Hand-over from the visit to the state purchasing agency, which buys for hospital and civil-defence stores.

They will tender for a driverless counterbalanced pallet stacker, about 200 a year. It has to replace drivers on night shifts, between the dock, the goods lift and the racks, with staff walking about.

**Loads**
- 1500 kg at a 500 mm load centre, and 1200 kg on full-depth pallets with their centre at 600 mm. Lifting stroke 3500 mm, at 0.1 m/s or better with the load on.
- Pallets are 800 × 1200 and 1200 × 1200, entered over a depth of 1200, with openings 100 mm high. Forks are bought separately by tender, so the fork carriage must follow ISO 2328, class 2A.

**Building**
- Indoors, on dry, level concrete. No marks or wires in the floor.
- The goods lift takes 5 t with truck and pallet. Its cabin is 3.0 m deep, its door 1.4 m wide and 3.1 m high.
- Pipes hang at 5.4 m over the racks.
- It must turn round within a 3.3 m circle, carrying a 1200 × 1200 pallet.

**Duty**
- 1.3 m/s on the long runs.
- Six hours on a charge. It then recharges by itself within 3 h from their 24 V, 100 A chargers.
- Their own technicians must be able to exchange the battery and the safety sensors with hand tools and a hoist.

**Proof asked for in the tender**
- ISO 3691-4 for driverless trucks.
- Tilt tests to ISO 22915: 4 % with the load raised, 18 % with it lowered for travel.

On our side: we are a steel fabrication shop. This volume won't carry press dies or casting patterns, and long folded pieces have to be deburred by hand, so keep them few.

---

## What the load does to the truck

Everything starts from the load's moment about the front axle. The fork face lies 150 mm ahead of that axle, so 1500 kg at 500 mm gives 1500 × 0.65 = 975 kg m. The 600 mm pallets are 15 % worse per kilogram; I rate them at 1350 kg.

The truck weighs 2800 kg, with its centre of gravity estimated 564 mm behind the axle: 1579 kg m, or 1.6 times the load's moment. With the load on, that is 4300 kg in the goods lift.

A longer body would need less ballast. But stretching it to the full 3.0 m puts the bumper corners on a 3.4 m circle, and 3.3 m is allowed. So the body stays short and heavy.

## Three wheels, one of them driven

One wheel under the hood drives and steers through ±95°. At 90° the truck turns about the middle of its load axle. The corners of a 1200 pallet then sweep 2 × √(600² + 1350²) = 2955 mm.

Driving the two load wheels instead would brake better, as they carry most of the weight. It also means two motors, gearboxes and brakes beside the mast. A 280 mm motor in line with each wheel would reach x = 775, and half the lift door is 700. I keep the single drive; travel forks first is slow, so the long runs go hood first.

The laden drive wheel carries (1579 − 975) / 0.99 = 610 kg and each load wheel about 1845 kg, on tyres rated at 2000 kg.

## A mast that passes the lift door

A single-stage mast would need rails up to 470 + 3500 = 3970 mm, far over the 3.1 m door. Two stages close to 2270 mm. A third would add weight and overhang for height that nobody needs.

Two cylinders push the crown of the inner mast. Two leaf chains over sheaves double the movement, so 1750 mm of rod gives 3500 mm at the forks. The rods carry twice the load and carriage, plus the inner mast: about 36 kN. Two 40 mm rods give 40 kN at 160 bar. At 60 mm/s this takes 2.2 kW of oil power, from a 3 kW pack. Each chain pulls about 8.5 kN and breaks at 66 kN.

The load hangs 806 mm ahead of the chains: 14.7 × 0.806 = 11.9 kN m, and nearly 1 kN m more for the carriage. Over rollers 380 mm apart that is 17 kN each, against a static rating of 65 kN. The rails are mast channel, 120 × 50 × 15, in a 460 MPa steel (listed as S355), and bend at about 75 MPa. The parts list must name the 460 MPa steel: tracks of S355 would begin to yield at 820 × 355 / 460 = 630 MPa, and the rollers press with about 700.

There is no tilt. The forks toe up 1° against the mast's sag. Even so, the lowered tips stand only 81 mm high, inside the 100 mm pallet opening.

## Ballast from plain plate

Recharging in 3 h points to lithium iron phosphate. That battery weighs only 80 kg, so it can't serve as the counterweight. A cast weight needs a pattern. I stack flame-cut S235 slabs instead, about 1025 kg: 22 beside the drive and four under the battery, on M20 bolts. They stay 9 mm off the walls to clear the weld fillets. The rear slabs are cut away towards the mast, where weight helps least.

## Drive and steering

Rolling at 2 % takes 4300 × 9.81 × 0.02 × 0.14 = 118 N m at the wheel. A 2.6 kW motor through 30:1 gives 220 N m, and 1.5 m/s.

Steering is hardest when the truck is empty and standing, with 15.6 kN on a 100 mm wide tyre: roughly 0.7 × 15.6 × 35 mm = 380 N m. The servo motor, a 50:1 reducer and a 19:95 gear pair give 420 N m rated and 840 N m peak. Spigoted posts and bored seats fix the gear centres, so nobody has to set the mesh.

The 21 N m brake acts through the gearbox: 21 × 30 / 0.14 = 4500 N, or 1.05 m/s² hood first. Forks first, weight leaves the braked wheel and about 0.6 m/s² remains. The safety controller therefore allows only 0.3 m/s that way.

## A frame for laser, brake and welder

Floor, sides and drive deck are S355 plate of 20 and 25 mm, laser cut and welded. The bridge under the tower is bolted, so that the mill can reach the drive deck in the finished frame. Only the skirt, the crown skirt and the head band are long folded pieces with rims dressed by hand. The hood is 5 mm ABS, vacuum formed with 3° of draft; at 200 a year an injection mould of that size isn't justified. The small console shell is injection moulded, for its bosses and raised frame; whether 200 a year pay for that mould isn't costed yet.

The mast is pinned near the top of the body and bolted at its foot. Slotted lugs leave the weight on the foot. A post joins the two outer ties, and as the laden mast bends I estimate that it pulls 11.6 kN on the lower one, still to be tested. So the mast lugs reach up to that tie and are welded to it.

## Seeing without marks in the floor

The navigation lidar stands on a tower, above the closed mast. On top of the mast, it would move with every lift. Here the raised mast crosses its view towards the forks. Whether it still finds its place at the racks stays open: that needs a trial before release, and a second lidar if it fails. A stay braces the tower to the mast.

Two 270° scanners guard the bumper corners, with a contact edge round the bumper below them. Sensors in the fork tips look ahead of the pallet. The scanners come off with their guards by three screws each.

## Cables and hoses

Two mast cables run over pulleys beside the chains, each kept taut by a spring. Tower cables run inside the column. Hoses and mast cables pass the bulkhead beside the battery, so it lifts straight out once the lid is off.

## Assembly

Weld and coat the frames, then fit wheels and lower ballast. Raise the gearbox from below to its slewing bearing, and add motor and steering drive. Upper ballast, power pack, panel and tower follow. Crane on the complete mast, pin it, set it plumb by sliding its foot, which floats 4 mm, and bolt the foot last. Stay, console, battery, lid and hood finish the truck.

## Check against the brief

- **Load:** 1500 kg at 500 mm and 1350 kg at 600 mm, to be tested. Stability and lifting force are enough by calculation, but the mast's tracks are pressed hard, as noted below. The relief valve stalls at about 1.8 t; tipping on the level takes 2.4 t, or 2.1 t at 600 mm.
- **Stroke and lifting speed:** 3500 mm and 0.12 m/s against 0.1, met by calculation.
- **Pallets and fork carriage:** met; 1200 mm blades, tips 81 mm high in a 100 mm opening, class 2A bars 407 mm apart. The fork tender must name the tip pocket and cable groove.
- **Lift:** 4.3 t of 5 t, 2650 mm long in 3000, 1170 wide (1200 with the widest pallet) in 1400, 2760 high under 3100. Met.
- **Pipes:** the raised backrest reaches 4862 mm. Met for the truck, and for loads up to 1.8 m tall with their pallet (3581 + 1800 = 5381 mm).
- **Turning:** 2955 mm. Met.
- **Floor marks:** none needed. Met with the mast down; with it raised, open until the lidar's trial.
- **Travel:** 1.5 m/s hood first against 1.3, met; forks first only 0.3 m/s.
- **Six hours:** to be tested. 24 V × 230 Ah allows 920 W on average, of which the controls may take 290 W. Laden travel at 1.5 m/s takes 1265 W at the wheel, so it can fill less than half of the time; the buyer's runs must be added up first.
- **Charging:** 230 Ah / 100 A = 2.3 h, or 2.6 h if the controls stay on and draw their 12 A. The time is met by calculation, with little room for the taper at the end; charging by itself is still open. Contact plates on the truck's left side are there for charging without help, but the charger's matching head isn't in the model yet, and the buyer must say whether the chargers suit lithium.
- **Exchange of battery and sensors:** met for battery, scanners and tip sensors; screws and a hoist. The contact edge's carrier is screwed on from below, 50 mm off the floor, so the truck needs lifting points, which the model lacks. The battery goes up 0.7 m and out to the left, as the stay crosses overhead on the right.
- **Tilt:** to be tested. The laden centre of gravity lies 140 mm behind the axle. At 2.04 m high that is 6.9 %, less the mast's sag; with the blades 300 mm up it is about 21.5 %.
- **ISO 3691-4:** to be tested. Forks first, the two tip sensors don't watch a pallet's full width; a scanner facing that way, or zones closed to staff, must be settled before.

Weak spots: the load tyres run at 92 % of their rating, on an estimated weight that the scales must confirm. The mast rollers press on the rails with about 700 MPa, not far below the 820 MPa or so at which their 460 MPa steel begins to yield under the surface, so track wear needs an endurance test. On a grippy floor the steering may need more than its rated torque, and then leans on the motor's peak.

I haven't yet changed the rails' steel in the model below. It holds up the release, because the rails would be bought from that list.

design.py (build123d, millimetres) builds the pieces and their assembly, and ends with product, the parts list, where each made piece names the folder of its shop programs. Its other words: bodies: what moves as one, the first standing still; joins: how the copies of a body hold; joints: a tree, each at 0 in the pose drawn; stops: copies that meet at the end of a range; couples: gears, screws, belts and cables; rolls: how it runs on the floor; springs: their two ends; cables: drawn only; order: each copy with the way it comes from, and how far; show: about six seconds of the product at work; along: threaded on before the wire is fixed; carries: the load of its use; yearly: how many are made in a year; spec: the ratings, loads, sizes and flows of such a product; drives: what moves each axis; tools: tool points with their payload. Part 1 of 4:

FILE: design.py
"""RMR-FL21503C driverless counterbalanced stacker: x across the truck, y from the bumper to the fork tips, z up."""
import functools
import math

from build123d import *


LENGTH, WIDTH, HEIGHT, STROKE = 2650, 1170, 2760, 3500

# Chassis
HALF, PLATE, THICK = 410, 20, 25  # half the body's width; the two plate gauges
INSIDE = HALF - PLATE
FLOOR_Z, FLOOR_END = 60, 1142
EDGE_BREAK = 0.3  # milled on the open edges of the large plates, the covers and the fork bars' lips, and too small to draw
WELD_ROOM = 9  # what is bolted into the frame keeps this far from its walls, to clear the 8 mm fillet welds
FLOOR_TOP = FLOOR_Z + PLATE
NOSE_Y, NOSE_FLAT, NOSE_CHEEK, NOSE_BLEND, NOSE_CORNER = 55, 225, 18, 200, 72
SKIRT, SKIRT_TOP, SIDE_Y, SIDE_END, SIDE_STEP = 8, 285, 290, 1094, 960
BULKHEAD_Y, BULKHEAD = 960, 12
DECK_Y, DECK_Z, DECK_BREAK, DECK_FALL, DECK_BOW, DECK = 400, 1110, 596, 14, 500, 3
DECK_SEAM, DECK_SCREWS, LID_SCREWS, DECK_POSTS = 525, (435, 505), (700, 920), [(x, 514) for x in (170, -170)]
LID_LIP, GRIP_AT, GRIP, GRIP_D = 25, (270, 730), (120, 36), 10  # the grips by their centres and height
LEG, LEG_OUTLINE = 35, [(325, FLOOR_Z), (1120, FLOOR_Z), (1120, 185, 15), (680, 196, 1500), (312, 248, 15)]
BRIDGE_Z, BRIDGE_Y = 1010, (392, 560)
LEDGE, BRIDGE_BOLTS = (50, 158), [(x, y) for x in (362, -362) for y in (415, 527)]  # the bridge is bolted on, so that the mill reaches the drive deck in the welded frame
BRIDGE_WAYS = [(x, 480) for x in (-300, 300)]
BULKHEAD_WAYS = {"hose": (305, 470), "mast": (305, 918)}  # beside the battery, which lifts out between them
FAN_AT, FAN, FAN_BORE = (334, 700), (92, 25), 86
FAN_SCREWS = [(x, z) for x in (-41.25, 41.25) for z in (-41.25, 41.25)]
TRUNNION, TRUNNION_D, PAD = (1018, 910), 40, 10
TRUNNION_PLAY, TRUNNION_SHIM = 1.5, 1.2  # the shim is picked to suit the welded frames
TRUNNION_HOLE, MAST_FLOAT = TRUNNION_D + 0.5, 4  # the lugs float so far up and down, and the foot all round, until its bolts are tight
ANTENNAS = [(372, 1000), (845, 940)]
SOCKET, SOCKET_SIZE, SOCKET_SCREWS = (659, 845), (84, 120), [(0, -72), (0, 72)]
CONTACTS, CONTACT_SCREWS = (700, 500), [(-105, 0), (105, 0)]
BUMPER_HALF, BUMPER_END, BUMPER_CORNER, BUMPER_EDGE, BUMPER = 530, 820, 105, 25, 10
BUMPER_SCREWS = [(s * x, y) for s in (-1, 1) for x, y in ((130, 85), (362, 260), (362, 520), (362, 770))]
SCANNER, SCANNER_Z, SCANNER_SCREWS = (415, 68), 185, [(-25, 0), (25, 0), (0, -25), (0, 25)]
APRON = [(292, 73), (412, 10, 32), (474, 70, 32), (412, 240)]
SCANNER_LEDGE, ROOF_SCREWS = (24, 8), [(346, 80), (387, 104), (416, 152)]  # shims under these screws level the scan

# Hood
HOOD_Z, HOOD_END, HOOD_TOP, HOOD_WALL, HOOD_DRAFT = 287, 398, 1124, 5, 3
HOOD_BOW, HOOD_BOW_Z, HOOD_SHOULDER = 2400, 355, 55  # radius of the leaning front, where it stands upright, radius of the shoulders
RECESS_Z, RECESS_HALF, RECESS_FLARE, RECESS_DEPTH, RECESS_DIP = 480, 192, 9.5, 34, 24
RECESS_DRAFT, RECESS_CORNER, RECESS_BLEND, RECESS_LIP = 9, 45, 11, 14
HOOD_EDGE = [(288, HOOD_Z), (297, 600), (317, 900), (334, 1010), (358, 1050), (HOOD_END, 1064)]
HOOD_SCREWS, HOOD_HOLE, HOOD_SLITS, SLIT = (-145, 145), 11.5, (-195, 195), (8, 58)
PEG_Y, PEG_Z, PEG_D, PEG_IN = 308, 800, 10, 8  # the last from the side plate's inner face
HOOD_TAB, HOOD_SLEEVE = 10, SKIRT + 0.4  # the sleeve stands proud of the hood, so the screw clamps steel only

# Ballast
SIDE_SLAB, SIDE_SLABS = (170, 370, 70), (4, 5)  # under and on the drive deck
SIDE_SLAB_AT = (INSIDE - WELD_ROOM - SIDE_SLAB[0] / 2, 335)
TOP_SLAB_Y, TOP_SLABS = (-155, 55), 2  # short slabs on the upper stacks, between the hood and the wiring
SIDE_SLAB_HOLES = ((-50, 120), (-110, 20))
SLAB, REAR_SLAB, REAR_SLAB_Y, REAR_SLABS, TRAY = 80, (2 * (INSIDE - WELD_ROOM), 366), 755, 4, 10
SLAB_RELIEF = (640, 215)  # on the mast's side, where weight helps least against the load
REAR_SLAB_HOLES = [(x, y) for x in (-350, 350) for y in (-130, 130)]
TRAY_TOP = FLOOR_TOP + REAR_SLABS * SLAB + TRAY

# Drive and steering
STEER_Y, STEER_RANGE, DRIVE_D, TYRE_W = 310, 95, 280, 100
DRIVE_DECK_Z, DRIVE_DECK_Y, SEAT = 375, (150, 565), 2
DRIVE_DECK_TOP = DRIVE_DECK_Z + THICK
RING_BORE, RING_SPLIT, RING_D, RING_H, GEAR_BOSS = 160, 224, 295, 35, (212, 3)
RING_Z = DRIVE_DECK_TOP - SEAT
GEAR_BORE, PINION_BORE, PINION_KEY, SENSOR_BORE, SENSOR_KEY = 100, 22, (6, 13.8), 10.05, (3, 6.4)  # keyways DIN 6885: width, and reach from the axis
MODULE, GEAR_TEETH, PINION_TEETH, GEAR_W, BACKLASH = 3, 95, 19, 30, 0.2
GEAR_Z = RING_Z + RING_H + GEAR_BOSS[1]
GEAR_CENTRES = MODULE * (GEAR_TEETH + PINION_TEETH) / 2
PINION_ANGLE, ENCODER_ANGLE, STEER_REDUCER = 90, 140, 50
STEER_PLATE_Z, STEER_PLATE, STEER_POSTS = 474, 12, [(85, 215), (-85, 215), (-185, 170)]
POST_SPIGOT, SPIGOT_SEAT, REDUCER_PILOT, ENCODER_PILOT = 22, 6, 80, 36  # H7 seats, which fix the centres of the gears
OUTPUT_END = GEAR_Z - STEER_PLATE_Z - STEER_PLATE + 0.5
STOP_R, STOP_ANGLE = 165, 106.5
HELICAL, BEVEL, LAYSHAFT_X = 4.5, 20 / 3, 95
MOTOR_Z, MOTOR_H, MOTOR_SPIGOT, BRAKE_H = GEAR_Z + GEAR_W, 280, 110, 48

# Load wheels
AXLE_Y, WHEEL_D, WHEEL_X, HUB_D, BAND_D = 1300, 210, 395, 160, 172
BLOCK, BLOCK_END, BLOCK_BORE, AXLE_GROOVE, AXLE_THREAD = 50, AXLE_Y + 60, 50, 46, (40, 1.5, 12)
AXLE_ROOT, AXLE_SEAT = BLOCK_BORE + 0.08, 44.99  # ground: u6 in the block, g6 in the bearings
BEARING_BORE, BEARING_D, BEARING_W, BEARING_AT = 45, 85, 19, (5, 61)  # 6209, placed from the tyre's inner face
BOX_AT, BOX_SIZE, BOX_POST, BOX_SCREWS = (1194, 382), (192, 286), 120, [(0, -105), (0, 105)]
REEL_AT = (468, 1235)

MAST_Y, MAST_HALF, RAIL, RAIL_LEG, RAIL_WALL, NEST = 1210, 335, 120, 50, 15, 53
RAIL_BACK, INNER_HALF = MAST_Y - RAIL / 2, MAST_HALF - NEST
RAIL_ROOM = 4  # the foot and the outer ties stand so far behind the inner rails, which pass them
FOOT_TOP, OUTER_TOP, CROWN_Z = FLOOR_TOP + PLATE, 2240, 2250
RAIL_Z, LIFT, OVERTRAVEL = 45, STROKE / 2, 16  # the carriage has that much left under the crown when the rams are out; below, the forks reach the floor first
FOOT_BOLTS, FOOT_WASHER = [(x, 998) for x in (-240, -80, 80, 240)], 6
TIE, TIE_Y, TIE_HALF, TIE_ZS, INNER_TIE_ZS = 30, 1025, 352, (962, 1925), (125, 700)
CROWN_HALF, CROWN_Y, CROWN_END, CROWN_SKIRT = 348, 1062, 1300, 8
RAM, RAM_D, ROD_D, RAM_TOP, RAM_PLAY = (308, 1110), 52, 40, 2100, 3  # the ties leave the barrels room to follow the crown
SHEAVE, SHEAVE_R, CHAIN_X, PULLEY_X, HANGER_X = (1098, 2120), 46, 185, 219, 165
MAST_ROLLERS, CARRIAGE_ROLLERS, ROLLER_D, ROLLER_W = (90, 460), (90, 470), 89.5, 30  # 17 kN on each at the rated load
STUB_D, STUB_COLLAR, STUB_PILOT, STUB_BEVEL, SHEAVE_SEAT = 40, 4, 45, 8, 68
ROLLER_COLLAR, ROLLER_SEAT, ROLLER_SCREWS = 2, 17, [(-13, 0), (13, 0)]
CLIP, CLIP_SEAT = 1.75, 37.5  # DIN 471
SHIM, SIDE_PLAY = 1, 0.2  # behind each roller, picked from 0 to 2 to leave that play between its side roller and the rail's web
ROLLER_Z = ROLLER_COLLAR + SHIM
ROLLER_REACH = NEST - RAIL_WALL - SIDE_PLAY - ROLLER_Z
ROLLER_SCREW_Z = ROLLER_SEAT + 7.5
CHAIN_PITCH, CHAIN_LINKS, CHAIN_PIN, ANCHOR_RISE = 15.875, 131, 31, 35  # BL544
MAST_CABLE, GLAND_AT = 6, (250, 1050)
TENSIONER, TENSIONER_RANGE, TENSION_SPRING = (20, 3, 16), (-10, 45), (1.8, 25, 90, 150)  # tube, wall and what stands above the tie; wire, diameter, fitted and free length
POST_X, POST_SIZE, POST_TOP = 126, (30, 20), 2212
LIMIT_AT, LIMIT_H = (80, 1060), 50

# Carriage and forks: ISO 2328 class 2A
FORK_L, FORK_W, FORK_T, FORK_X, FORK_Z, HEEL_R, TOE_UP = 1200, 100, 40, 225, 20, 15, 1
FORK_BACK = LENGTH - FORK_L - FORK_T
TAPER, TIP, TIP_W, PAYLOAD, LOAD_CENTRE = 500, 18, 76, 1500, (FORK_BACK + FORK_T + 500, FORK_Z + FORK_T + 9)
TIP_SENSOR, TIP_SENSOR_AT, TIP_ROOF, TIP_SCREWS = (32, 20, 10), FORK_L - 36, 7, [(-12, 0), (12, 0)]
GROOVE, GROOVE_DOWN, GROOVE_TOP = 6, 14, 280  # carries the tip sensor's lead along the left flank
BAR_HALF, BAR_T, BAR_H, LIP_W, LIP_H, LIP_ANGLE, NOTCH, FORK_SLOT = 370, 40, 100, 16, 13, 20, 16, 95
BAR_Z, BAR_TOP = FORK_Z + 76, FORK_Z + 76 + 407
NOTCHES = [s * x for s in (-1, 1) for x in (160, FORK_X, 290)]  # the outer pair gives the span of 680
BAR_BOLT = (18, 55)  # from the bar's front and from its lip
HOOK_W, HOOK_T, HOOK_H, HOOK_PLAY, HOOK_DROP = 80, 40, 33, 1, 2  # play behind the lips, and under the lower one
HOOK_Z = BAR_TOP - LIP_H + 1
FORK_TOP = HOOK_Z + HOOK_H + 5
CHEEK_X, SHELF_Z = INNER_HALF - NEST, 205
CAMERA_Y, HUB_Y, HUB = 1330, 1160, (140, 40, 22)
HEEL_AT, HEEL_Z, HEEL_LEDGE = (40, 1342), 113, 10  # the heel sensors look under the lower bar, 60 over the blades' underside, at the pallet's centre block
LATCH_Y, LATCH_D, LATCH_TRAVEL, FORK_STOP = 13, 12, 10, (109, 30)  # the forks' locking pins and inner stops
CABLE_CLIP, CLIP_REACH = (150, 1185), 11.5
REST_Y, REST_W, REST_T, REST_Z, REST_TOP, REST_BEND = 1335, 50, 10, 385, 1362, 55
REST_PANEL, UPRIGHT, ARM_Z, GUARD_SENSOR_Z = 4, 12, 720, 1280
UPRIGHT_BOLTS = [(FORK_BACK - BAR_BOLT[0], z) for z in (BAR_Z + BAR_BOLT[1], BAR_TOP - BAR_BOLT[1])]

# Tower
COLUMN, COLUMN_Y, COLUMN_WALL, TOWER_FLANGE = (200, 100), 450, 6, 12
COLUMN_Z = BRIDGE_Z + PLATE + TOWER_FLANGE
TOWER_BOLTS = [(x, y) for x in (-130, 130) for y in (415, 520)]
HEAD_Z, HEAD_TOP, HEAD_HALF, HEAD_Y, HEAD_BREAK, HEAD_FALL, HEAD_END = 2567, 2681, 195, 260, 415, 9, 560
HEAD_SHEET, HEAD_BASE, HEAD_CORNER = 3, 6, 35
HEAD_POST, HEAD_POSTS = HEAD_TOP - HEAD_SHEET - HEAD_Z - HEAD_BASE, [(x, y) for x in (-140, 140) for y in (320, 385)]
LAMP, SPEAKER, SPEAKER_SCREWS = (399, 2622), (85, 2628), [(x, z) for x in (-32, 32) for z in (-32, 32)]
LIDAR_SCREWS, LIDAR_WAY = [(x, y) for x in (-52, 52) for y in (358, 378)], (0, 385)
EYE, EYE_TILT, EYE_HALF, EYE_SCREWS = (222, 2590), 30, 48, (-22, 22)
STAY_AT, STAY_BOSS, ROD_END_W, ROD_END_L = (445, 2437), 12, 14, 43
STAY_TO = (TIE_Y - POST_SIZE[1] / 2, POST_TOP - 20)
CONSOLE, CONSOLE_Z, CONSOLE_WALL, CONSOLE_DRAFT, CONSOLE_BACK = (330, 368, 81), 1372, 3, 1, 4
SCREEN, SCREEN_Z, BEZEL = (282, 198), 34, 6
CONSOLE_BLEND = CONSOLE_WALL / 2  # in every hollow corner of the moulding
SCREEN_BOSS, SCREEN_SCREWS = 9, [(x, SCREEN_Z + z) for x in (-110, 110) for z in (-107, 107)]
BUTTONS, PORTS, PORT_DEPTH = [(67 * k, -130) for k in range(-2, 3)], (-18, -118), 35
CONSOLE_SCREWS, CONSOLE_SCREW_DEPTH = (-80, 80), 20
CONSOLE_BOLTS, CONSOLE_WAYS = [(x, z) for x in (-70, 70) for z in (-140, 140)], [(-25, -90), (25, -90)]
STAY_D, STAY_THREAD = 10, 25
STOPS = [(x, 447) for x in (345, -345)]
STALK_AT, STALK_D, STALK_RUN, STALK_BEND, STALK_R, STALK_END = (468, 1140), 22, 100, 68, 140, 85
STALK_WALL, STALK_PLATE, STALK_SCREWS = 3, 10, [(-30, -10), (-30, 30), (10, 30)]
HOLDER_AT, HOLDER_SHEET, HOLDER_SCREWS, PENDANT_OUT = (440, 1595), 4, (-14, 14), 62

# Electrics; units on the panel by x and z of the middle, and width, height and depth
PANEL_Y, PANEL, PANEL_Z, CLEAT = 565, 8, (625, 1004), 10
PANEL_BOLTS = [(x, z) for x in (-362, 362) for z in (700, 970)]
PANEL_WAYS = [(-330, 790), (0, 800), (290, 790), (-100, 795)]
POWER_GEAR = {"Traction controller": ((-215, 915), (180, 140, 60)), "Pump controller": ((0, 925), (150, 120, 55)), "Steering controller": ((195, 930), (140, 100, 45)),
              "Main contactor": ((-150, 700), (80, 90, 60)), "Charge contactor": ((110, 700), (60, 80, 60)), "Main fuse": ((-15, 728), (110, 40, 40)), "Converter": ((250, 700), (120, 80, 40)),
              "Steering fuse": ((150, 830), (60, 30, 28)), "Control fuse": ((150, 780), (60, 30, 28)),
              "Pump contactor": ((-275, 700), (80, 90, 60)), "Pump fuse": ((-15, 672), (110, 40, 40)), "Charge fuse": ((-215, 795), (80, 40, 40))}
SIGNAL_GEAR = {"Computer": ((-215, 905), (210, 130, 55)), "Safety controller": ((-30, 915), (70, 130, 60)), "Network switch": ((70, 915), (50, 110, 60))}
EAR = 5
BOARD_AT, BOARD, BOARD_POST = (225, 905), (160, 110, 1.6), 10
BOARD_HOLES = [(x, y) for x in (-75, 75) for y in (-50, 50)]
BOARD_PLUGS = dict(zip(("brake", "valve", "main coil", "charge coil", "limits", "supply", "safety", "bus", "head", "console", "grip", "carriage"),
                       [(x, y) for y in (-44, 44) for x in range(-55, 56, 22)]))
PACK_Y, PACK_FEET = 660, [(x, y) for x in (-45, 45) for y in (-68, 68)]
BATTERY, BATTERY_Y, BATTERY_FEET = (500, 190, 480), 847, [(x, y) for x in (-268, 268) for y in (-60, 60)]
PRESSURE_AT = (38, -30)

# Standard parts: head diameter, head height and key of ISO 4762 and ISO 7380; thread pitches and clearance holes
CAP = {3: (5.5, 3, 2.5), 4: (7, 4, 3), 5: (8.5, 5, 4), 6: (10, 6, 5), 8: (13, 8, 6), 10: (16, 10, 8), 12: (18, 12, 10), 16: (24, 16, 14), 20: (30, 20, 17)}
BUTTON = {4: (7.6, 2.2, 2.5), 5: (9.5, 2.75, 3), 6: (10.5, 3.3, 4), 8: (14, 4.4, 5), 12: (21, 6.6, 8)}
PITCH = {3: 0.5, 4: 0.7, 5: 0.8, 6: 1, 8: 1.25, 10: 1.5, 12: 1.75, 16: 2, 20: 2.5}
CLEAR = {3: 3.4, 4: 4.5, 5: 5.5, 6: 6.6, 8: 9, 10: 11, 12: 13.5, 16: 17.5, 20: 22}
PANEL_HOLE, SMALL_WAY, CONSOLE_WAY, LARGE_WAY = 22.3, 14, 25, 44  # for 22 mm buttons, and for cable bushes
CUT = Mode.SUBTRACT


def sin(a):
    return math.sin(math.radians(a))


def cos(a):
    return math.cos(math.radians(a))


def tan(a):
    return math.tan(math.radians(a))


def polar(r, a):
    return r * cos(a), r * sin(a)


def circle(d, count, start=0):
    return [polar(d / 2, start + 360 * k / count) for k in range(count)]


def about(centre, points):
    return [(centre[0] + u, centre[1] + v) for u, v in points]


def both(half):
    """The right half of an outline, and its mirror image after it."""
    return half + [(-p[0], *p[1:]) for p in half[::-1]]


RING_BOLTS, GEAR_BOLTS, MOTOR_BOLTS = circle(270, 12, 15), circle(184, 12), circle(208, 4, 45)
WHEEL_BOLTS, BRAKE_BOLTS, CAP_SCREWS = circle(92, 5, 90), circle(112, 3, 90), circle(104, 3, 90)
REDUCER_BOLTS, ENCODER_SCREWS = circle(100, 4, 45), circle(48, 3, 90)
PINION_AT, ENCODER_AT = polar(GEAR_CENTRES, PINION_ANGLE), polar(GEAR_CENTRES, ENCODER_ANGLE)
STOP_SCREWS = [polar(STOP_R, 90 + s * STOP_ANGLE) for s in (-1, 1)]
SIDE_BOLTS = [[(s * SIDE_SLAB_AT[0], SIDE_SLAB_AT[1] + y) for s in (-1, 1) for y in holes] for holes in SIDE_SLAB_HOLES]  # under and on the drive deck
STAY_ANGLE = math.degrees(math.atan2(STAY_TO[1] - STAY_AT[1], STAY_TO[0] - STAY_AT[0]))
STAY_L = round(math.dist(STAY_AT, STAY_TO)) - 2 * ROD_END_L + 30


def path(points, close=False):
    """Lines through (x, y) or (x, y, radius), with each such corner rounded."""
    spots, corners = [Vector(*p[:2]) for p in points], []
    for k, (p, spot) in enumerate(zip(points, spots)):
        if len(p) < 3:
            corners.append([spot])
            continue
        a, b = (spots[k - 1] - spot).normalized(), (spots[(k + 1) % len(spots)] - spot).normalized()
        half = math.acos(a.dot(b)) / 2
        corners.append([spot + a * p[2] / math.tan(half), spot + (a + b).normalized() * p[2] * (1 / math.sin(half) - 1), spot + b * p[2] / math.tan(half)])
    edges = []
    for corner, after in zip(corners, corners[1:] + corners[:close]):
        edges += [Edge.make_three_point_arc(*corner)] if len(corner) > 1 else []
        edges += [Edge.make_line(corner[-1], after[0])] if (corner[-1] - after[0]).length > 1e-6 else []
    return Wire(edges)


def outline(points):
    area = sum(a[0] * b[1] - a[1] * b[0] for a, b in zip(points, points[1:] + points[:1]))
    return Face(path(points if area > 0 else points[::-1], True))


def shifted(points, by):
    """An open run of corners, moved to its left."""
    ways = [(Vector(*b[:2]) - Vector(*a[:2])).normalized() for a, b in zip(points, points[1:])]
    out = []
    for p, a, b in zip(points, ways[:1] + ways, ways + ways[-1:]):
        step = Vector(-a.Y - b.Y, a.X + b.X) * by / (1 + a.dot(b))
        out.append((p[0] + step.X, p[1] + step.Y, *(r - by * math.copysign(1, a.cross(b).Z) for r in p[2:])))
    return out


def strip(points, thickness):
    """The section of bent sheet that lies to the left of a run of corners."""
    return outline(points + shifted(points, thickness)[::-1])


def facing(at, way, x=None):
    """A place whose z points that way."""
    return Plane(at, x or ((0, 1, 0) if abs(way[0]) > 0.9 else (1, 0, 0)), way).location


def block(x0, x1, y0, y1, z0, z1, radius=0, mode=Mode.ADD):
    corners = [(x, y, radius) if radius else (x, y) for x, y in ((x0, y0), (x1, y0), (x1, y1), (x0, y1))]
    extrude(outline(corners).moved(Pos(0, 0, z0)), z1 - z0, (0, 0, 1), mode=mode)


def rods(d, z0, z1, points=((0, 0),), mode=Mode.ADD, on=Plane.XY):
    with Locations(*[on.location * Pos(*p, (z0 + z1) / 2) for p in points]):
        Cylinder(d / 2, abs(z1 - z0), mode=mode)


def drill(d, points=((0, 0),), z0=-500, z1=500, on=Plane.XY):
    rods(d, z0, z1, points, CUT, on)


def turned(profile, mode=Mode.ADD, at=Location()):
    """Revolves (radius, z) corners about z."""
    add(Solid.revolve(outline(profile).moved(Plane.XZ.location), 360, Axis.Z).moved(at), mode=mode)


def tap(d, depth, places):
    """Blind threads, each with its tap drill's hole under it."""
    core, floor = (d - PITCH[d]) / 2, depth + 3 * PITCH[d]
    for place in places:
        turned([(0, 3), (d / 2, 3), (d / 2, -depth), (core, -depth), (core, -floor), (0, -floor - core / tan(59))], CUT, place)


def teeth(count):
    """Involute spur gear, 20 degrees, a tooth on +x."""
    pitch = MODULE * count / 2
    base, root, tip = pitch * cos(20), pitch - 1.25 * MODULE, pitch + MODULE
    involute = lambda r: math.degrees(math.tan(a := math.acos(min(base / r, 1))) - a)
    half = lambda r: math.degrees((math.pi * MODULE / 2 - BACKLASH) / 2 / pitch) + involute(pitch) - involute(r)
    start, edges = max(base, root), []
    for k in range(count):
        spot = lambda r, side, turn=360 * k / count: polar(r, turn + side * half(r))
        for side in (-1, 1):
            edges.append(Edge.make_three_point_arc(spot(start, side), spot((start + tip) / 2, side), spot(tip, side)))
            edges += [Edge.make_line(spot(root, side), spot(start, side))] if start > root else []
        edges += [Edge.make_line(spot(tip, -1), spot(tip, 1)), Edge.make_line(spot(root, 1), spot(root, -1, 360 * (k + 1) / count))]
    return Face(Wire(edges))


def meshed(angle):
    """How a pinion at that angle from the steering axis is turned to mesh with the gear."""
    return angle + 180 + (0.5 + angle * GEAR_TEETH / 360 % 1) * 360 / PINION_TEETH


def nose(end):
    """The plan of the skirt and the hood, from y = end on the left round to the right."""
    side = lambda y: HALF + (y - SIDE_Y) * tan(HOOD_DRAFT)
    corner = NOSE_Y + (side(NOSE_Y) - NOSE_FLAT) * tan(NOSE_CHEEK) / (1 - tan(NOSE_CHEEK) * tan(HOOD_DRAFT))
    return both([(side(end), end), (side(corner), corner, NOSE_CORNER), (NOSE_FLAT, NOSE_Y, NOSE_BLEND)])[::-1]


def skirt_way(s, z):
    # Where a scanner's cable comes through the skirt, z pointing in
    return facing((s * 325, NOSE_Y + (325 - NOSE_FLAT) * tan(NOSE_CHEEK), z), (-s * sin(NOSE_CHEEK), cos(NOSE_CHEEK), 0), (0, 0, 1)) * Pos(0, 0, SKIRT)


def deck_z(y):
    return DECK_Z - max(y - DECK_BREAK, 0) * tan(DECK_FALL)


def deck_up(y):
    return (0, sin(DECK_FALL), cos(DECK_FALL)) if y > DECK_BREAK else (0, 0, 1)


def ears(size):
    """Screw holes of a unit on the electrical panel."""
    return [(s * (size[0] / 2 + 8), v) for s in (-1, 1) for v in ((-size[1] / 2 + 10, size[1] / 2 - 10) if size[0] >= 140 else (0,))]


# ---------------------------------------------------------------- Chassis


def make_floor():
    with BuildPart() as floor:
        tail = [(INSIDE, SIDE_Y - 0.1), (INSIDE, BULKHEAD_Y), (INSIDE - BLOCK, BULKHEAD_Y), (INSIDE - BLOCK, FLOOR_END)]
        extrude(outline(shifted(nose(SIDE_Y - 0.5), SKIRT) + both(tail)), PLATE)
        drill(400, [(0, STEER_Y)])  # the drive wheel swings here
        drill(20, SIDE_BOLTS[0] + about((0, REAR_SLAB_Y), REAR_SLAB_HOLES))
        drill(16, FOOT_BOLTS)
        drill(10, BUMPER_SCREWS)
        drill(28, both([RAM]))
    return floor.part


def side_plate(peg):
    with BuildPart() as side:
        front = [(SIDE_Y, FLOOR_Z), *((y + 2, z) for y, z in HOOD_EDGE), (DECK_Y, DECK_Z)]
        back = [(BULKHEAD_Y, deck_z(BULKHEAD_Y)), (BULKHEAD_Y, SIDE_STEP, 10), (SIDE_END, SIDE_STEP, 10), (SIDE_END, FLOOR_Z)]
        extrude(outline(front + [(DECK_BREAK, DECK_Z, DECK_BOW)] + back), PLATE)
        drill(TRUNNION_HOLE, [TRUNNION])
        drill(16, ANTENNAS)
        tap(6, 12, [facing((y, deck_z(y), PLATE / 2), (*deck_up(y)[1:], 0), (0, 0, 1)) for y in DECK_SCREWS + LID_SCREWS])
        r = PEG_D / 2 + 0.25  # takes the hood's peg
        turned([(0, 0), (r, 0), (r, -28), (0, -28 - r / tan(59))], CUT, facing((PEG_Y, PEG_Z, peg), (-1, 0, 0)))
    return side.part


def make_right_side():
    with BuildPart() as side:
        add(side_plate(PEG_IN))
        with BuildSketch(), Locations(SOCKET):
            RectangleRounded(SOCKET_SIZE[0] + 1, SOCKET_SIZE[1] + 1, 8)
        extrude(amount=PLATE, mode=CUT)
        tap(6, 11, [facing((*p, 0), (0, 0, -1)) for p in about(SOCKET, SOCKET_SCREWS)])
    return side.part


def make_left_side():
    with BuildPart() as side:
        add(side_plate(PLATE - PEG_IN))
        drill(8, about(CONTACTS, CONTACT_SCREWS))
        drill(LARGE_WAY, [CONTACTS])
    return side.part


def make_skirt():
    with BuildPart() as skirt:
        extrude(strip(nose(SIDE_Y - 0.5), SKIRT), SKIRT_TOP - FLOOR_Z)
        extrude(outline(both([(50, 0), (32, 34, 8)])).moved(Plane.XZ.location), -100, mode=CUT)  # notch for a towing hook
        for s in (-1, 1):
            drill(SMALL_WAY, z0=-SKIRT - 4, z1=4, on=Plane(skirt_way(s, SCANNER_Z - 25 - FLOOR_Z)))
    return skirt.part


def make_leg():
    with BuildPart() as leg:
        extrude(outline(LEG_OUTLINE), LEG)
    return leg.part


def make_axle_block():
    with BuildPart() as axle_block:
        extrude(outline([(BULKHEAD_Y, 45), (BLOCK_END, 45, 40), (BLOCK_END, 170, 40), (1285, 235, 40), (1285, 518, 15), (1075, 518, 15), (BULKHEAD_Y, 230)]), BLOCK)
        drill(BLOCK_BORE, [(AXLE_Y, WHEEL_D / 2)])
        drill(10, [(WHEEL_D / 2, BLOCK / 2)], AXLE_Y, BLOCK_END, Plane.YZ)  # for the axle's set screw
        drill(8 - PITCH[8], about(BOX_AT, BOX_SCREWS))
        for z in (0, BLOCK - 16):  # tapped from both faces, to serve either side
            drill(8, about(BOX_AT, BOX_SCREWS), z, z + 16)
    return axle_block.part


def make_bulkhead():
    with BuildPart() as bulkhead:
        block(-INSIDE, INSIDE, FLOOR_TOP, round(deck_z(BULKHEAD_Y)) - 2, 0, BULKHEAD)
        drill(LARGE_WAY, both(list(BULKHEAD_WAYS.values())))
        drill(FAN_BORE, both([FAN_AT]))  # the air comes in round the drive wheel, passes the controllers and leaves here
        drill(4, [p for at in both([FAN_AT]) for p in about(at, FAN_SCREWS)])
    return bulkhead.part


def make_drive_deck():
    with BuildPart() as deck:
        extrude(outline(both([(INSIDE - 40, DRIVE_DECK_Y[0]), (INSIDE, SIDE_Y), (INSIDE, DRIVE_DECK_Y[1])])), THICK)
        drill(RING_SPLIT + 2, [(0, STEER_Y)])
        drill(RING_D + 0.1, [(0, STEER_Y)], THICK - SEAT, THICK)
        drill(10, about((0, STEER_Y), RING_BOLTS + STEER_POSTS))
        drill(POST_SPIGOT, about((0, STEER_Y), STEER_POSTS), THICK - SPIGOT_SEAT, THICK)
        drill(16, about((0, STEER_Y), STOP_SCREWS))
        drill(36, SIDE_BOLTS[0])
        drill(20, SIDE_BOLTS[1])
    return deck.part


def make_bridge():
    with BuildPart() as bridge:
        block(WELD_ROOM - INSIDE, INSIDE - WELD_ROOM, *BRIDGE_Y, 0, PLATE)
        drill(CLEAR[12], BRIDGE_BOLTS)
        block(-80, 80, COLUMN_Y - 32, COLUMN_Y + 38, 0, PLATE, 15, CUT)
        drill(12, TOWER_BOLTS)
        drill(6, DECK_POSTS)
        drill(LARGE_WAY, BRIDGE_WAYS)
    return bridge.part


def make_bridge_ledge():
    with BuildPart() as ledge:
        block(INSIDE - LEDGE[0], INSIDE, BRIDGE_Y[0], BRIDGE_Y[0] + LEDGE[1], 0, PLATE)
        drill(12, BRIDGE_BOLTS[:2])
    return ledge.part


def make_cleat():
    with BuildPart() as cleat:
        block(INSIDE - 45, INSIDE, PANEL_BOLTS[0][1] - 25, PANEL_BOLTS[1][1] + 25, 0, CLEAT)
        drill(8, PANEL_BOLTS[2:])
    return cleat.part


def make_trunnion_pad():
    with BuildPart() as pad:
        block(BULKHEAD_Y + 2, SIDE_END - 6, 2 * TRUNNION[1] - SIDE_STEP + 4, SIDE_STEP - 4, 0, PAD, 5)
        drill(TRUNNION_HOLE, [TRUNNION])
    return pad.part


def make_trunnion_pin():
    grip, r = HALF + PAD - MAST_HALF + TRUNNION_PLAY, TRUNNION_D / 2
    with BuildPart() as pin:
        turned([(0, 7), (25, 7), (27, 5), (27, 0), (r, 0), (r, -grip), (CLIP_SEAT / 2, -grip), (CLIP_SEAT / 2, -grip - 1.85), (r, -grip - 1.85), (r, -grip - 6), (r - 1, -grip - 7), (0, -grip - 7)])
    return pin.part


def make_hood_tab():
    with BuildPart() as tab:
        block(-20, 20, -115, 18, 0, HOOD_TAB, 6)
        drill(8)
    return tab.part


def make_scanner_ledge():
    with BuildPart() as ledge:
        extrude(outline(shifted(nose(SIDE_Y), -SCANNER_LEDGE[0])), SCANNER_LEDGE[1])
        block(330, WIDTH, 0, 168, 0, SCANNER_LEDGE[1], mode=Mode.INTERSECT)
        extrude(outline(nose(SIDE_Y)), SCANNER_LEDGE[1], mode=CUT)
        drill(6, ROOF_SCREWS)
    return ledge.part


def make_scanner_roof():
    """Comes off its ledge with the apron and the scanner."""
    with BuildPart() as roof:
        extrude(outline(APRON + [(400, APRON[-1][1]), (300, 100)]), 5)
        extrude(outline(shifted(nose(SIDE_Y), -0.5)), 5, mode=CUT)
        drill(CLEAR[4], about(SCANNER, SCANNER_SCREWS))
        drill(CLEAR[6], ROOF_SCREWS)
    return roof.part


def make_scanner_apron():
    with BuildPart() as apron:
        extrude(strip(APRON, 3), 48)
    return apron.part


def bumper_line():
    return both([(BUMPER_HALF, BUMPER_END), (BUMPER_HALF, 0, BUMPER_CORNER)])[::-1]


def make_bumper_carrier():
    with BuildPart() as carrier:
        extrude(outline(shifted(bumper_line(), BUMPER_EDGE) + both([(335, BUMPER_END, 10), (335, 108, 60)])), BUMPER)
        drill(CLEAR[10], BUMPER_SCREWS)
        x, y = about((0, REAR_SLAB_Y), REAR_SLAB_HOLES)[2]
        block(-x - 16, x + 16, y - 16, y + 16, 0, BUMPER, 12, CUT)  # clears the tips of the ballast bolts
    return carrier.part


def make_contact_edge():
    with BuildPart() as edge:
        extrude(strip(bumper_line(), BUMPER_EDGE), 22)
        fillet([e for e in edge.edges() if path(bumper_line()).distance_to(Vector(e.position_at(0.5).X, e.position_at(0.5).Y)) < 0.01 and e.length > 30], 8)
    return edge.part


def side_slab(front, back, holes):
    # One corner follows the hood
    w = SIDE_SLAB[0] / 2
    extrude(outline([(-w, front, 20), (w, front, 60), (w, back, 20), (-w, back, 20)]), SIDE_SLAB[2])
    drill(CLEAR[20], [(0, y) for y in holes])


def make_side_slab():
    with BuildPart() as slab:
        side_slab(-SIDE_SLAB[1] / 2, SIDE_SLAB[1] / 2, SIDE_SLAB_HOLES[0] + SIDE_SLAB_HOLES[1])
    return slab.part


def make_top_slab():
    with BuildPart() as slab:
        side_slab(*TOP_SLAB_Y, SIDE_SLAB_HOLES[1])
    return slab.part


def rear_plate(thickness):
    block(-REAR_SLAB[0] / 2, REAR_SLAB[0] / 2, -REAR_SLAB[1] / 2, REAR_SLAB[1] / 2, 0, thickness, 20)
    drill(CLEAR[20], REAR_SLAB_HOLES)


def make_rear_slab():
    with BuildPart() as slab:
        rear_plate(SLAB)
        block(-SLAB_RELIEF[0] / 2, SLAB_RELIEF[0] / 2, REAR_SLAB[1] / 2 - SLAB_RELIEF[1], REAR_SLAB[1], 0, SLAB, 40, CUT)
    return slab.part


def make_tray():
    with BuildPart() as tray:
        rear_plate(TRAY)
        drill(8, about((0, PACK_Y - REAR_SLAB_Y), PACK_FEET) + about((0, BATTERY_Y - REAR_SLAB_Y), BATTERY_FEET))
    return tray.part


# ---------------------------------------------------------------- Covers


@functools.cache
def hood_body(wall=0):
    """The hood as a solid; with wall, the room inside it."""
    back, bow, mouth = 480, Axis((0, NOSE_Y + HOOD_BOW, HOOD_BOW_Z), (-1, 0, 0)), Plane.XZ.offset(5 - NOSE_Y)
    top = lambda down: Plane((0, HOOD_END, HOOD_TOP - (down + wall) / cos(HOOD_DRAFT)), (1, 0, 0), (0, -sin(HOOD_DRAFT), cos(HOOD_DRAFT)))
    with BuildPart() as floor:
        with BuildSketch(Plane.YZ):
            with Locations((NOSE_Y + HOOD_BOW, HOOD_BOW_Z)):
                Circle(HOOD_BOW - RECESS_DEPTH - wall)
        extrude(amount=HALF, both=True)
        split(bisect_by=top(RECESS_DIP), keep=Keep.BOTTOM)
        split(bisect_by=Plane.XZ.offset(-back), keep=Keep.TOP)
        fillet(floor.edges().filter_by(Axis.X).group_by(Axis.Z)[-2], HOOD_SHOULDER + 10 - wall)
    with BuildPart() as recess:
        grow = wall / cos(RECESS_DRAFT)
        low, half = RECESS_Z - grow, RECESS_HALF + grow * tan(45 - RECESS_FLARE / 2)
        extrude(outline(both([(half, low), (half + 800 * tan(RECESS_FLARE), low + 800)])).moved(mouth.location), back - NOSE_Y, (0, 1, 0))
        draft([f for f in recess.faces() if abs(f.normal_at().Y) < 0.5], mouth, -RECESS_DRAFT)
        fillet(recess.edges().filter_by(lambda e: abs((e % 0).Y) > 0.5).sort_by(Axis.Z)[:2], RECESS_CORNER + wall)
        add(floor.part, mode=CUT)
        fillet([e for e in recess.edges(Select.NEW) if e.center().Y < back - 1], RECESS_BLEND + wall)
    with BuildPart() as body:
        revolve(outline(shifted(nose(back), wall)).moved(Pos(0, 0, HOOD_BOW_Z)).rotate(bow, -3), bow, 28)
        split(bisect_by=top(0), keep=Keep.BOTTOM)
        split(bisect_by=Plane.XZ.offset(20 - back), keep=Keep.TOP)
        fillet([e for e in body.faces().filter_by(top(0)).sort_by(Axis.Z)[-1].edges() if e.center().Y < back - 21], HOOD_SHOULDER - wall)
        add(recess.part, mode=CUT)
        fillet([e for e in body.edges(Select.NEW) if e.center().Y < back - 21], RECESS_LIP - wall)
    return body.part


def make_hood():
    with BuildPart() as hood:
        add(hood_body())
        extrude(outline([(0, HOOD_Z), *HOOD_EDGE, (HOOD_END, 1200), (0, 1200)]).moved(Plane.YZ.location), HALF + 20, both=True, mode=Mode.INTERSECT)
        add(hood_body(HOOD_WALL), mode=CUT)
        drill(HOOD_HOLE, [(x, HOOD_BOW_Z) for x in HOOD_SCREWS], -80, 0, Plane.XZ)
        with BuildSketch(Plane.XZ):
            with Locations(*[(x, HOOD_Z) for x in HOOD_SLITS]):
                SlotOverall(2 * SLIT[1], SLIT[0], rotation=90)
        extrude(amount=-80, mode=CUT)
    return hood.part


def make_hood_peg():
    # Glued inside the hood's side on a jig, its pin in the edge of the side plate
    lean = math.hypot(NOSE_Y + HOOD_BOW - PEG_Y, PEG_Z - HOOD_BOW_Z) - HOOD_BOW + SIDE_Y - NOSE_Y
    reach, r = round(PLATE - PEG_IN - HOOD_WALL - lean * tan(HOOD_DRAFT) - 0.15, 1), PEG_D / 2
    with BuildPart() as peg:
        extrude(outline([(-9, 0), (reach, 0), (reach - 36 * tan(HOOD_DRAFT), -36), (-2, -36)]), 10, both=True)
        turned([(0, 0), (r, 0), (r, 18), (r - 1.5, 22), (0, 22)], at=facing((0, 0, 0), (0, 1, 0)))
    return peg.part


def make_hood_sleeve():
    with BuildPart() as sleeve:
        turned([(4.2, 0), (9, 0), (9, SKIRT - HOOD_WALL - 0.2), (5.5, SKIRT - HOOD_WALL - 0.2), (5.5, HOOD_SLEEVE), (4.2, HOOD_SLEEVE)])
    return sleeve.part


def deck_fixings(ys):
    return [facing((s * (HALF - PLATE / 2), y, deck_z(y)), deck_up(y)) for y in ys for s in (1, -1)]


def deck_sheet(line, screws):
    extrude(strip(line, DECK).moved(Plane.YZ.location), HALF, both=True)
    for place in deck_fixings(screws):
        drill(CLEAR[6], z0=-1, z1=5, on=Plane(place))


def make_deck():
    with BuildPart() as deck:
        deck_sheet([(DECK_Y + DECK, DECK_Z - 30), (DECK_Y + DECK, DECK_Z, 4), (DECK_SEAM - 0.5, DECK_Z)], DECK_SCREWS)
        block(-COLUMN[0] / 2 - 2, COLUMN[0] / 2 + 2, 0, COLUMN_Y + COLUMN[1] / 2 + 2, 0, HEIGHT, 6, CUT)
        for s in (-1, 1):  # the lip hangs between the side plates
            block(s * (INSIDE - 3), s * (HALF + 1), 0, DECK_Y + 12, 0, HEIGHT, mode=CUT)
        drill(CLEAR[6], DECK_POSTS, 0, HEIGHT)
        drill(PANEL_HOLE, STOPS, 0, HEIGHT)
    return deck.part


def grip_places():
    return [facing((x, y, deck_z(y)), deck_up(y)) * Rot(0, 0, 90) for x, y in both([GRIP_AT])]


GRIP_SCREWS = both([(GRIP[0] / 2, 0)])


def make_battery_lid():
    """Lifts straight off the battery, the fuses and the power pack; its lip drops in between the side plates and rests against the bulkhead."""
    end = BULKHEAD_Y - BULKHEAD - DECK - 0.5
    with BuildPart() as lid:
        deck_sheet([(DECK_SEAM + 0.5, DECK_Z), (DECK_BREAK, DECK_Z, DECK_BOW), (end, deck_z(end), 4), (end, deck_z(end) - LID_LIP)], LID_SCREWS)
        for s in (-1, 1):
            extrude(outline([(s * x, y) for x, y in ((INSIDE - WELD_ROOM, 0), (HALF + 1, 0), (HALF + 1, 30), (INSIDE - WELD_ROOM, 30))]).moved(facing((0, end - 10, deck_z(end - 10)), deck_up(end))), 40, both=True, mode=CUT)
        for place in grip_places():
            drill(CLEAR[5], GRIP_SCREWS, -1, 5, Plane(place))
    return lid.part


def make_lid_grip():
    (x, _), high = GRIP_SCREWS[0], GRIP[1] - GRIP_D / 2
    with BuildPart() as grip:
        with BuildSketch(), Locations((x, 0)):
            Circle(GRIP_D / 2)
        sweep(path=path(both([(x, 0), (x, high, 15)])).moved(Plane.XZ.location))
        drill(5, GRIP_SCREWS, 0, 12)
    return grip.part


def wheel_box():
    """A tray of 2 mm sheet, its mouth on z = 0."""
    (w, h), top = [v / 2 for v in BOX_SIZE], BOX_POST + 2
    with BuildPart() as box:
        for half, reach, plane in ((w, h - 5, Plane.XZ), (h, w - 5, Plane.YZ)):
            extrude(strip(both([(half, 1), (half, top, 4)]), 2).moved(plane.location), reach, both=True)
        drill(CLEAR[8], BOX_SCREWS)
    return box.part


def make_left_box():
    with BuildPart() as box:
        add(wheel_box())
    return box.part


def make_right_box():
    with BuildPart() as box:
        add(wheel_box())
        lid = Plane((REEL_AT[1] - BOX_AT[0], BOX_SIZE[1] / 2, REEL_AT[0] - INSIDE), (1, 0, 0), (0, 1, 0))
        drill(CLEAR[5], [(-24, 0), (24, 0)], -3, 1, lid)
    return box.part


# ---------------------------------------------------------------- Load wheels: z runs outward from the tyre's inner face


def make_stub_axle():
    root, r, seat_end = INSIDE - WHEEL_X, AXLE_SEAT / 2, BEARING_AT[1] + BEARING_W - 1
    fit, lock = AXLE_ROOT / 2, root - BLOCK / 2
    groove = [(fit, lock - 5.5), (AXLE_GROOVE / 2, lock - 5.5), (AXLE_GROOVE / 2, lock + 5.5), (fit, lock + 5.5)]  # takes the set screw
    with BuildPart() as axle:
        turned([(0, root - 48), (fit - 1, root - 48), (fit, root - 45), *groove, (fit, root), (28, root), (28, BEARING_AT[0]), (r, BEARING_AT[0]), (r, seat_end - 1), (r - 1, seat_end),
                (18.8, seat_end), (18.8, seat_end + 3), (20, seat_end + 3), (20, 92.5), (18.5, 94), (0, 94)])
    return axle.part


def make_wheel_hub():
    r, seat, inner, outer = HUB_D / 2, BEARING_D / 2 - 0.005, BEARING_AT[0] + BEARING_W, BEARING_AT[1]
    # The tyre is pressed on, and shut in between the shoulder and the cap; it closes the seats by another 0.03, which the bearings' C4 clearance takes
    with BuildPart() as hub:
        turned([(seat + 1, -3), (HUB_D / 2 + 4, -3), (HUB_D / 2 + 4, 0), (r, 0), (r, TYRE_W - 3), (r - 1, TYRE_W), (seat + 1, TYRE_W), (seat, TYRE_W - 1), (seat, outer), (38, outer), (38, inner), (seat, inner), (seat, -2)])
        tap(6, 14, [Pos(*p, TYRE_W) for p in CAP_SCREWS])
    return hub.part


def make_bearing_spacer():
    with BuildPart() as spacer:
        rods(54, BEARING_AT[0] + BEARING_W, BEARING_AT[1])
        drill(BEARING_BORE + 0.3)
    return spacer.part


def make_hub_cap():
    with BuildPart() as cap:
        turned([(0, -4), (BEARING_D / 2 - 0.6, -4), (BEARING_D / 2 - 0.1, -3.5), (BEARING_D / 2 - 0.1, 0), (HUB_D / 2 + 3, 0), (HUB_D / 2 + 3, 3), (HUB_D / 2 + 2, 4), (40, 4), (35, 9), (0, 9)])
        drill(CLEAR[6], CAP_SCREWS)
    return cap.part


def make_tyre(d, bore):
    with BuildPart() as tyre:
        turned([(bore / 2, 0), (d / 2, 0, 7), (d / 2, TYRE_W, 7), (bore / 2, TYRE_W)])
    return tyre.part


def make_ring(bore, d, z0, z1):
    with BuildPart() as ring:
        rods(d, z0, z1)
        drill(bore)
    return ring.part


def make_locknut():
    with BuildPart() as nut:  # KM8
        rods(58, 0, 9)
        drill(40)
        with PolarLocations(29, 4):
            Box(5, 6, 20, mode=CUT)
    return nut.part


# ---------------------------------------------------------------- Drive and steering, about the steering axis


def make_slewing_outer():
    with BuildPart() as ring:
        turned([(RING_SPLIT / 2, 0), (RING_D / 2 - 1, 0), (RING_D / 2, 1), (RING_D / 2, RING_H), (RING_SPLIT / 2, RING_H), (RING_SPLIT / 2, 27), (RING_SPLIT / 2 + 8, 19), (RING_SPLIT / 2, 11)])
        drill(CLEAR[10], RING_BOLTS)
        drill(17.5, RING_BOLTS, RING_H - 11, RING_H)
    return ring.part


def make_slewing_inner():
    r = RING_SPLIT / 2 - 0.05
    with BuildPart() as ring:
        turned([(RING_BORE / 2, 0), (r, 0), (r, 11), (r + 8, 19), (r, 27), (r, RING_H), (RING_BORE / 2, RING_H)])
        drill(CLEAR[10], GEAR_BOLTS)
        drill(17.5, GEAR_BOLTS, RING_H - 11, RING_H)
    return ring.part


def make_steering_gear():
    pilot, boss, foot = RING_BORE / 2 - 0.03, GEAR_BOSS[0] / 2, -GEAR_BOSS[1]  # the boss bears on the inner ring only
    with BuildPart() as gear:
        extrude(teeth(GEAR_TEETH), GEAR_W, (0, 0, 1))
        turned([(0, 0), (boss, 0), (boss, foot), (pilot, foot), (pilot, foot - 4), (pilot - 1, foot - 5), (0, foot - 5)])
        drill(GEAR_BORE)
        turned([(0, GEAR_W - 6), (MOTOR_SPIGOT / 2, GEAR_W - 6), (MOTOR_SPIGOT / 2, GEAR_W - 1), (MOTOR_SPIGOT / 2 + 1, GEAR_W), (0, GEAR_W)], CUT)
        drill(CLEAR[10], GEAR_BOLTS)
        drill(18, GEAR_BOLTS, GEAR_W - 11, GEAR_W)
        drill(10, MOTOR_BOLTS)
    return gear.part


def make_steering_pinion():
    with BuildPart() as pinion:
        extrude(teeth(PINION_TEETH), GEAR_W + 2, (0, 0, 1))
        drill(PINION_BORE)
        block(0, PINION_KEY[1], -PINION_KEY[0] / 2, PINION_KEY[0] / 2, 0, GEAR_W + 2, mode=CUT)
    return pinion.part


def make_encoder_pinion():
    with BuildPart() as pinion:
        extrude(teeth(PINION_TEETH), 12, (0, 0, 1))
        drill(SENSOR_BORE)
        block(0, SENSOR_KEY[1], -SENSOR_KEY[0] / 2, SENSOR_KEY[0] / 2, 0, 12, mode=CUT)
    return pinion.part


def steering_blank(stock):
    with BuildPart() as plate:
        extrude(outline([(108, 120, 10), (108, 238, 15), (-208, 238, 15), (-208, 60, 15), (-60, 60), (60, 120)]), STEER_PLATE)
        drill(240)
        drill(REDUCER_PILOT - 2 * stock, [PINION_AT])
        drill(ENCODER_PILOT - 2 * stock, [ENCODER_AT])
        drill(CLEAR[6], about(PINION_AT, REDUCER_BOLTS))
        drill(CLEAR[4], about(ENCODER_AT, ENCODER_SCREWS))
        drill(CLEAR[10], STEER_POSTS)
    return plate.part


def make_steering_plate():
    with BuildPart() as plate:
        add(steering_blank(0))
        drill(POST_SPIGOT, STEER_POSTS, 0, SPIGOT_SEAT)
    return plate.part


def make_steering_post():
    h, r, spigot = STEER_PLATE_Z - DRIVE_DECK_TOP, POST_SPIGOT / 2 - 0.025, SPIGOT_SEAT - 1
    with BuildPart() as post:
        turned([(5.5, -spigot), (r - 0.5, -spigot), (r, 0.5 - spigot), (r, 0), (14.5, 0), (15, 0.5), (15, h - 0.5), (14.5, h), (r, h), (r, h + spigot - 0.5), (r - 0.5, h + spigot), (5.5, h + spigot)])
    return post.part

def make_gearmotor_case():
    with BuildPart() as case:
        block(-45, 45, -45, 45, 0, 18, 8)
        rods(REDUCER_PILOT - 0.03, -3, 115)
        block(-40, 40, -40, 40, 115, 280, 12)
        block(-15, 15, 40, 58, 225, 265, 3)  # sockets
        turned([(0, -3), (13, -3), (13, 4), (31, 4), (31, 62), (10, 62), (10, 125), (24, 125), (24, 235), (10, 235), (10, 255), (0, 255)], CUT)
        drill(6, REDUCER_BOLTS, -3, 18)
    return case.part


def make_gearmotor_output():
    foot, shoulder = OUTPUT_END, OUTPUT_END + GEAR_W + 1.5
    with BuildPart() as output:
        turned([(0, foot), (10.99, foot), (10.99, shoulder), (12.95, shoulder), (12.95, 4.1), (30.5, 4.1), (30.5, 61.9), (6.2, 61.9), (6.2, 30), (0, 30)])
        block(0, 13.5, -2.97, 2.97, foot + 2, shoulder - 2)  # key
        drill(8, z0=foot, z1=foot + 19)
    return output.part


def make_gearmotor_rotor():
    with BuildPart() as rotor:
        turned([(0, 31), (6, 31), (6, 63), (9.95, 63), (9.95, 125.1), (23.5, 125.1), (23.5, 234.9), (9.95, 234.9), (9.95, 254), (0, 254)])
    return rotor.part


def make_angle_encoder():
    with BuildPart() as body:
        rods(ENCODER_PILOT - 0.03, -10, 0)
        rods(58, 0, 50)
        rods(12, 50, 62)
        turned([(0, -10), (5.05, -10), (5.05, 10), (18, 10), (18, 14), (0, 14)], CUT)
        drill(4, ENCODER_SCREWS, 0, 8)
    return body.part


def make_angle_encoder_shaft():
    with BuildPart() as shaft:
        turned([(0, -33.7), (5, -33.7), (5, -22), (6.5, -22), (6.5, -10.2), (5, -10.2), (5, 10.1), (17.5, 10.1), (17.5, 13.9), (0, 13.9)])
        block(0, 6.2, -1.47, 1.47, -33, -23)  # key
        drill(4, z0=-33.7, z1=-22)
    return shaft.part


AXLE_PLANE = Plane((0, 0, DRIVE_D / 2), (0, 1, 0), (1, 0, 0))
NECK_TOP = RING_Z


def make_gearbox_case():
    with BuildPart() as case:
        with BuildSketch(Plane.XY.offset(290)):
            Circle(80)
            with Locations((LAYSHAFT_X, 0)):
                Circle(88)
            make_hull()
        extrude(amount=65)
        turned([(0, 330), (80, 330), (105, 355), (105, NECK_TOP), (RING_BORE / 2 - 0.02, NECK_TOP), (RING_BORE / 2 - 0.02, NECK_TOP + 5), (RING_BORE / 2 - 1, NECK_TOP + 6), (0, NECK_TOP + 6)])
        block(-15, 15, 90, 175, 357, 372)  # lug for the steering stops
        block(58, 150, -55, 55, DRIVE_D / 2, 290, 20)
        turned([(0, 34), (50, 34), (58, 58), (95, 58, 8), (95, 150, 15), (0, 158)], at=AXLE_PLANE.location)
        turned([(0, 30), (25, 30), (25, 72), (83, 72), (83, 130), (25, 130), (25, 146), (0, 146)], CUT, AXLE_PLANE.location)
        turned([(0, 200), (18, 200), (18, 305), (80, 305), (80, 343), (18, 343), (18, 350), (0, 350)], CUT, Pos(LAYSHAFT_X, 0))
        turned([(0, 305), (19, 305), (19, 345), (20, 345), (20, NECK_TOP + 4.1), (17, NECK_TOP + 4.1), (17, NECK_TOP + 6), (0, NECK_TOP + 6)], CUT)
        drill(10, GEAR_BOLTS, NECK_TOP - 22, NECK_TOP)
    return case.part


def make_gearbox_input():
    with BuildPart() as pinion:
        turned([(0, 308), (17, 308), (17, 345.1), (19.95, 345.1), (19.95, NECK_TOP + 4), (12, NECK_TOP + 4), (12, 360), (0, 360)])
        block(0, 15.3, -4, 4, 360, NECK_TOP + 4, mode=CUT)
    return pinion.part


def make_gearbox_layshaft():
    with BuildPart() as shaft:
        turned([(0, 196), (8.5, 196), (12, 221), (12, 224), (17.95, 224), (17.95, 305.1), (77.7, 305.1), (77.7, 342.9), (17.95, 342.9), (17.95, 349), (0, 349)])
    return shaft.part


def make_gearbox_output():
    with BuildPart() as shaft:
        turned([(0, -8), (29, -8), (30, -7), (30, 8), (62, 8), (62, 33), (24.95, 33), (24.95, 72.1), (32, 72.1), (32, 112), (56, 112), (56, 104), (80, 107.4), (80, 129.9), (24.95, 129.9), (24.95, 145), (0, 145)])
        drill(12, WHEEL_BOLTS, 8, 33)
    return shaft.part


def make_drive_rim():
    with BuildPart() as rim:
        turned([(30.05, -8), (98, -8, 10), (104, -TYRE_W / 2), (115, -TYRE_W / 2), (115, TYRE_W / 2), (104, TYRE_W / 2), (98, 8, 10), (30.05, 8)])
        drill(CLEAR[12], WHEEL_BOLTS)
    return rim.part


def make_traction_motor():
    with BuildPart() as motor:
        turned([(0, -4), (MOTOR_SPIGOT / 2 - 0.03, -4), (MOTOR_SPIGOT / 2 - 0.03, 0), (115, 0), (115, 14), (88, 14), (88, MOTOR_H, 12), (0, MOTOR_H)])
        with Locations((0, 0, 145)), PolarLocations(88, 18):
            Box(8, 5, 210)  # cooling ribs
        block(-45, 45, -112, -80, 195, 255, 4)  # terminal box
        rods(10, 255, 267, [(x, -102) for x in (-28, 0, 28)])
        turned([(0, -4), (15, -4), (15, 25), (75, 25), (75, 60), (51, 60), (51, 220), (75, 220), (75, 255), (15, 255), (15, MOTOR_H), (0, MOTOR_H)], CUT)
        drill(CLEAR[10], MOTOR_BOLTS, 0, 14)
        drill(6, BRAKE_BOLTS, MOTOR_H - 16, MOTOR_H)
    return motor.part


def make_traction_rotor():
    foot = 362 - MOTOR_Z
    with BuildPart() as rotor:
        turned([(0, foot), (12, foot), (12, -10), (14.95, -10), (14.95, 25.1), (20, 25.1), (20, 60), (50.5, 60), (50.5, 220), (20, 220), (20, 254.9), (14.95, 254.9), (14.95, MOTOR_H + 2),
                (10, MOTOR_H + 2), (10, MOTOR_H + 24), (6, MOTOR_H + 24), (6, MOTOR_H + BRAKE_H + 26), (0, MOTOR_H + BRAKE_H + 26)])
        block(0, 15, -4, 4, foot + 2, foot + 40)  # keys
        block(0, 12.5, -3, 3, MOTOR_H + 2, MOTOR_H + 20)
    return rotor.part


def make_brake():
    with BuildPart() as brake:
        turned([(17, 0), (64, 0), (64, BRAKE_H, 4), (17, BRAKE_H), (17, 16), (49, 16), (49, 6), (17, 6)])
        drill(CLEAR[6], BRAKE_BOLTS)
        drill(4, [(-34, 0), (34, 0)], BRAKE_H - 9, BRAKE_H)
    return brake.part


def make_brake_disc():
    with BuildPart() as disc:
        turned([(10, 2), (16.9, 2), (16.9, 6.1), (48, 6.1), (48, 15.9), (16.9, 15.9), (16.9, 22), (10, 22)])
        block(0, 12.8, -3, 3, 0, 25, mode=CUT)
    return disc.part


def make_motor_encoder():
    with BuildPart() as body:
        block(-40, 40, -9, 9, 0, 3, 4)
        rods(56, 0, 32)
        turned([(0, 0), (9, 0), (9, 10), (22, 10), (22, 14), (9, 14), (9, 28), (0, 28)], CUT)
        drill(CLEAR[4], [(-34, 0), (34, 0)])
    return body.part


def make_motor_encoder_hub():
    with BuildPart() as hub:
        turned([(5.99, 1), (8.95, 1), (8.95, 10.1), (21.5, 10.1), (21.5, 13.9), (8.95, 13.9), (8.95, 25), (5.99, 25)])
    return hub.part


# ---------------------------------------------------------------- Mast


def channel(length):
    extrude(outline(both([(RAIL / 2, 0), (RAIL / 2, RAIL_LEG), (RAIL / 2 - RAIL_WALL, RAIL_LEG), (RAIL / 2 - RAIL_WALL, RAIL_WALL)])), length)


def make_outer_rail():
    with BuildPart() as rail:
        channel(OUTER_TOP - RAIL_Z)
    return rail.part


def make_inner_rail():
    with BuildPart() as rail:
        channel(CROWN_Z - RAIL_Z)
        drill(STUB_PILOT, [(0, z - RAIL_Z) for z in MAST_ROLLERS], on=Plane.XZ)
    return rail.part


def make_mast_foot():
    with BuildPart() as foot:
        half = INSIDE - BLOCK - WELD_ROOM - 1
        block(-half, half, BULKHEAD_Y + WELD_ROOM + MAST_FLOAT, RAIL_BACK, 0, PLATE)
        block(RAIL_LEG - MAST_HALF, MAST_HALF - RAIL_LEG, RAIL_BACK - RAIL_ROOM, RAIL_BACK, 0, PLATE, mode=CUT)
        drill(16 + 2 * MAST_FLOAT, FOOT_BOLTS)
        drill(CLEAR[12], both([RAM]))
        drill(5, about(LIMIT_AT, [(-13, 0), (13, 0)]))
    return foot.part
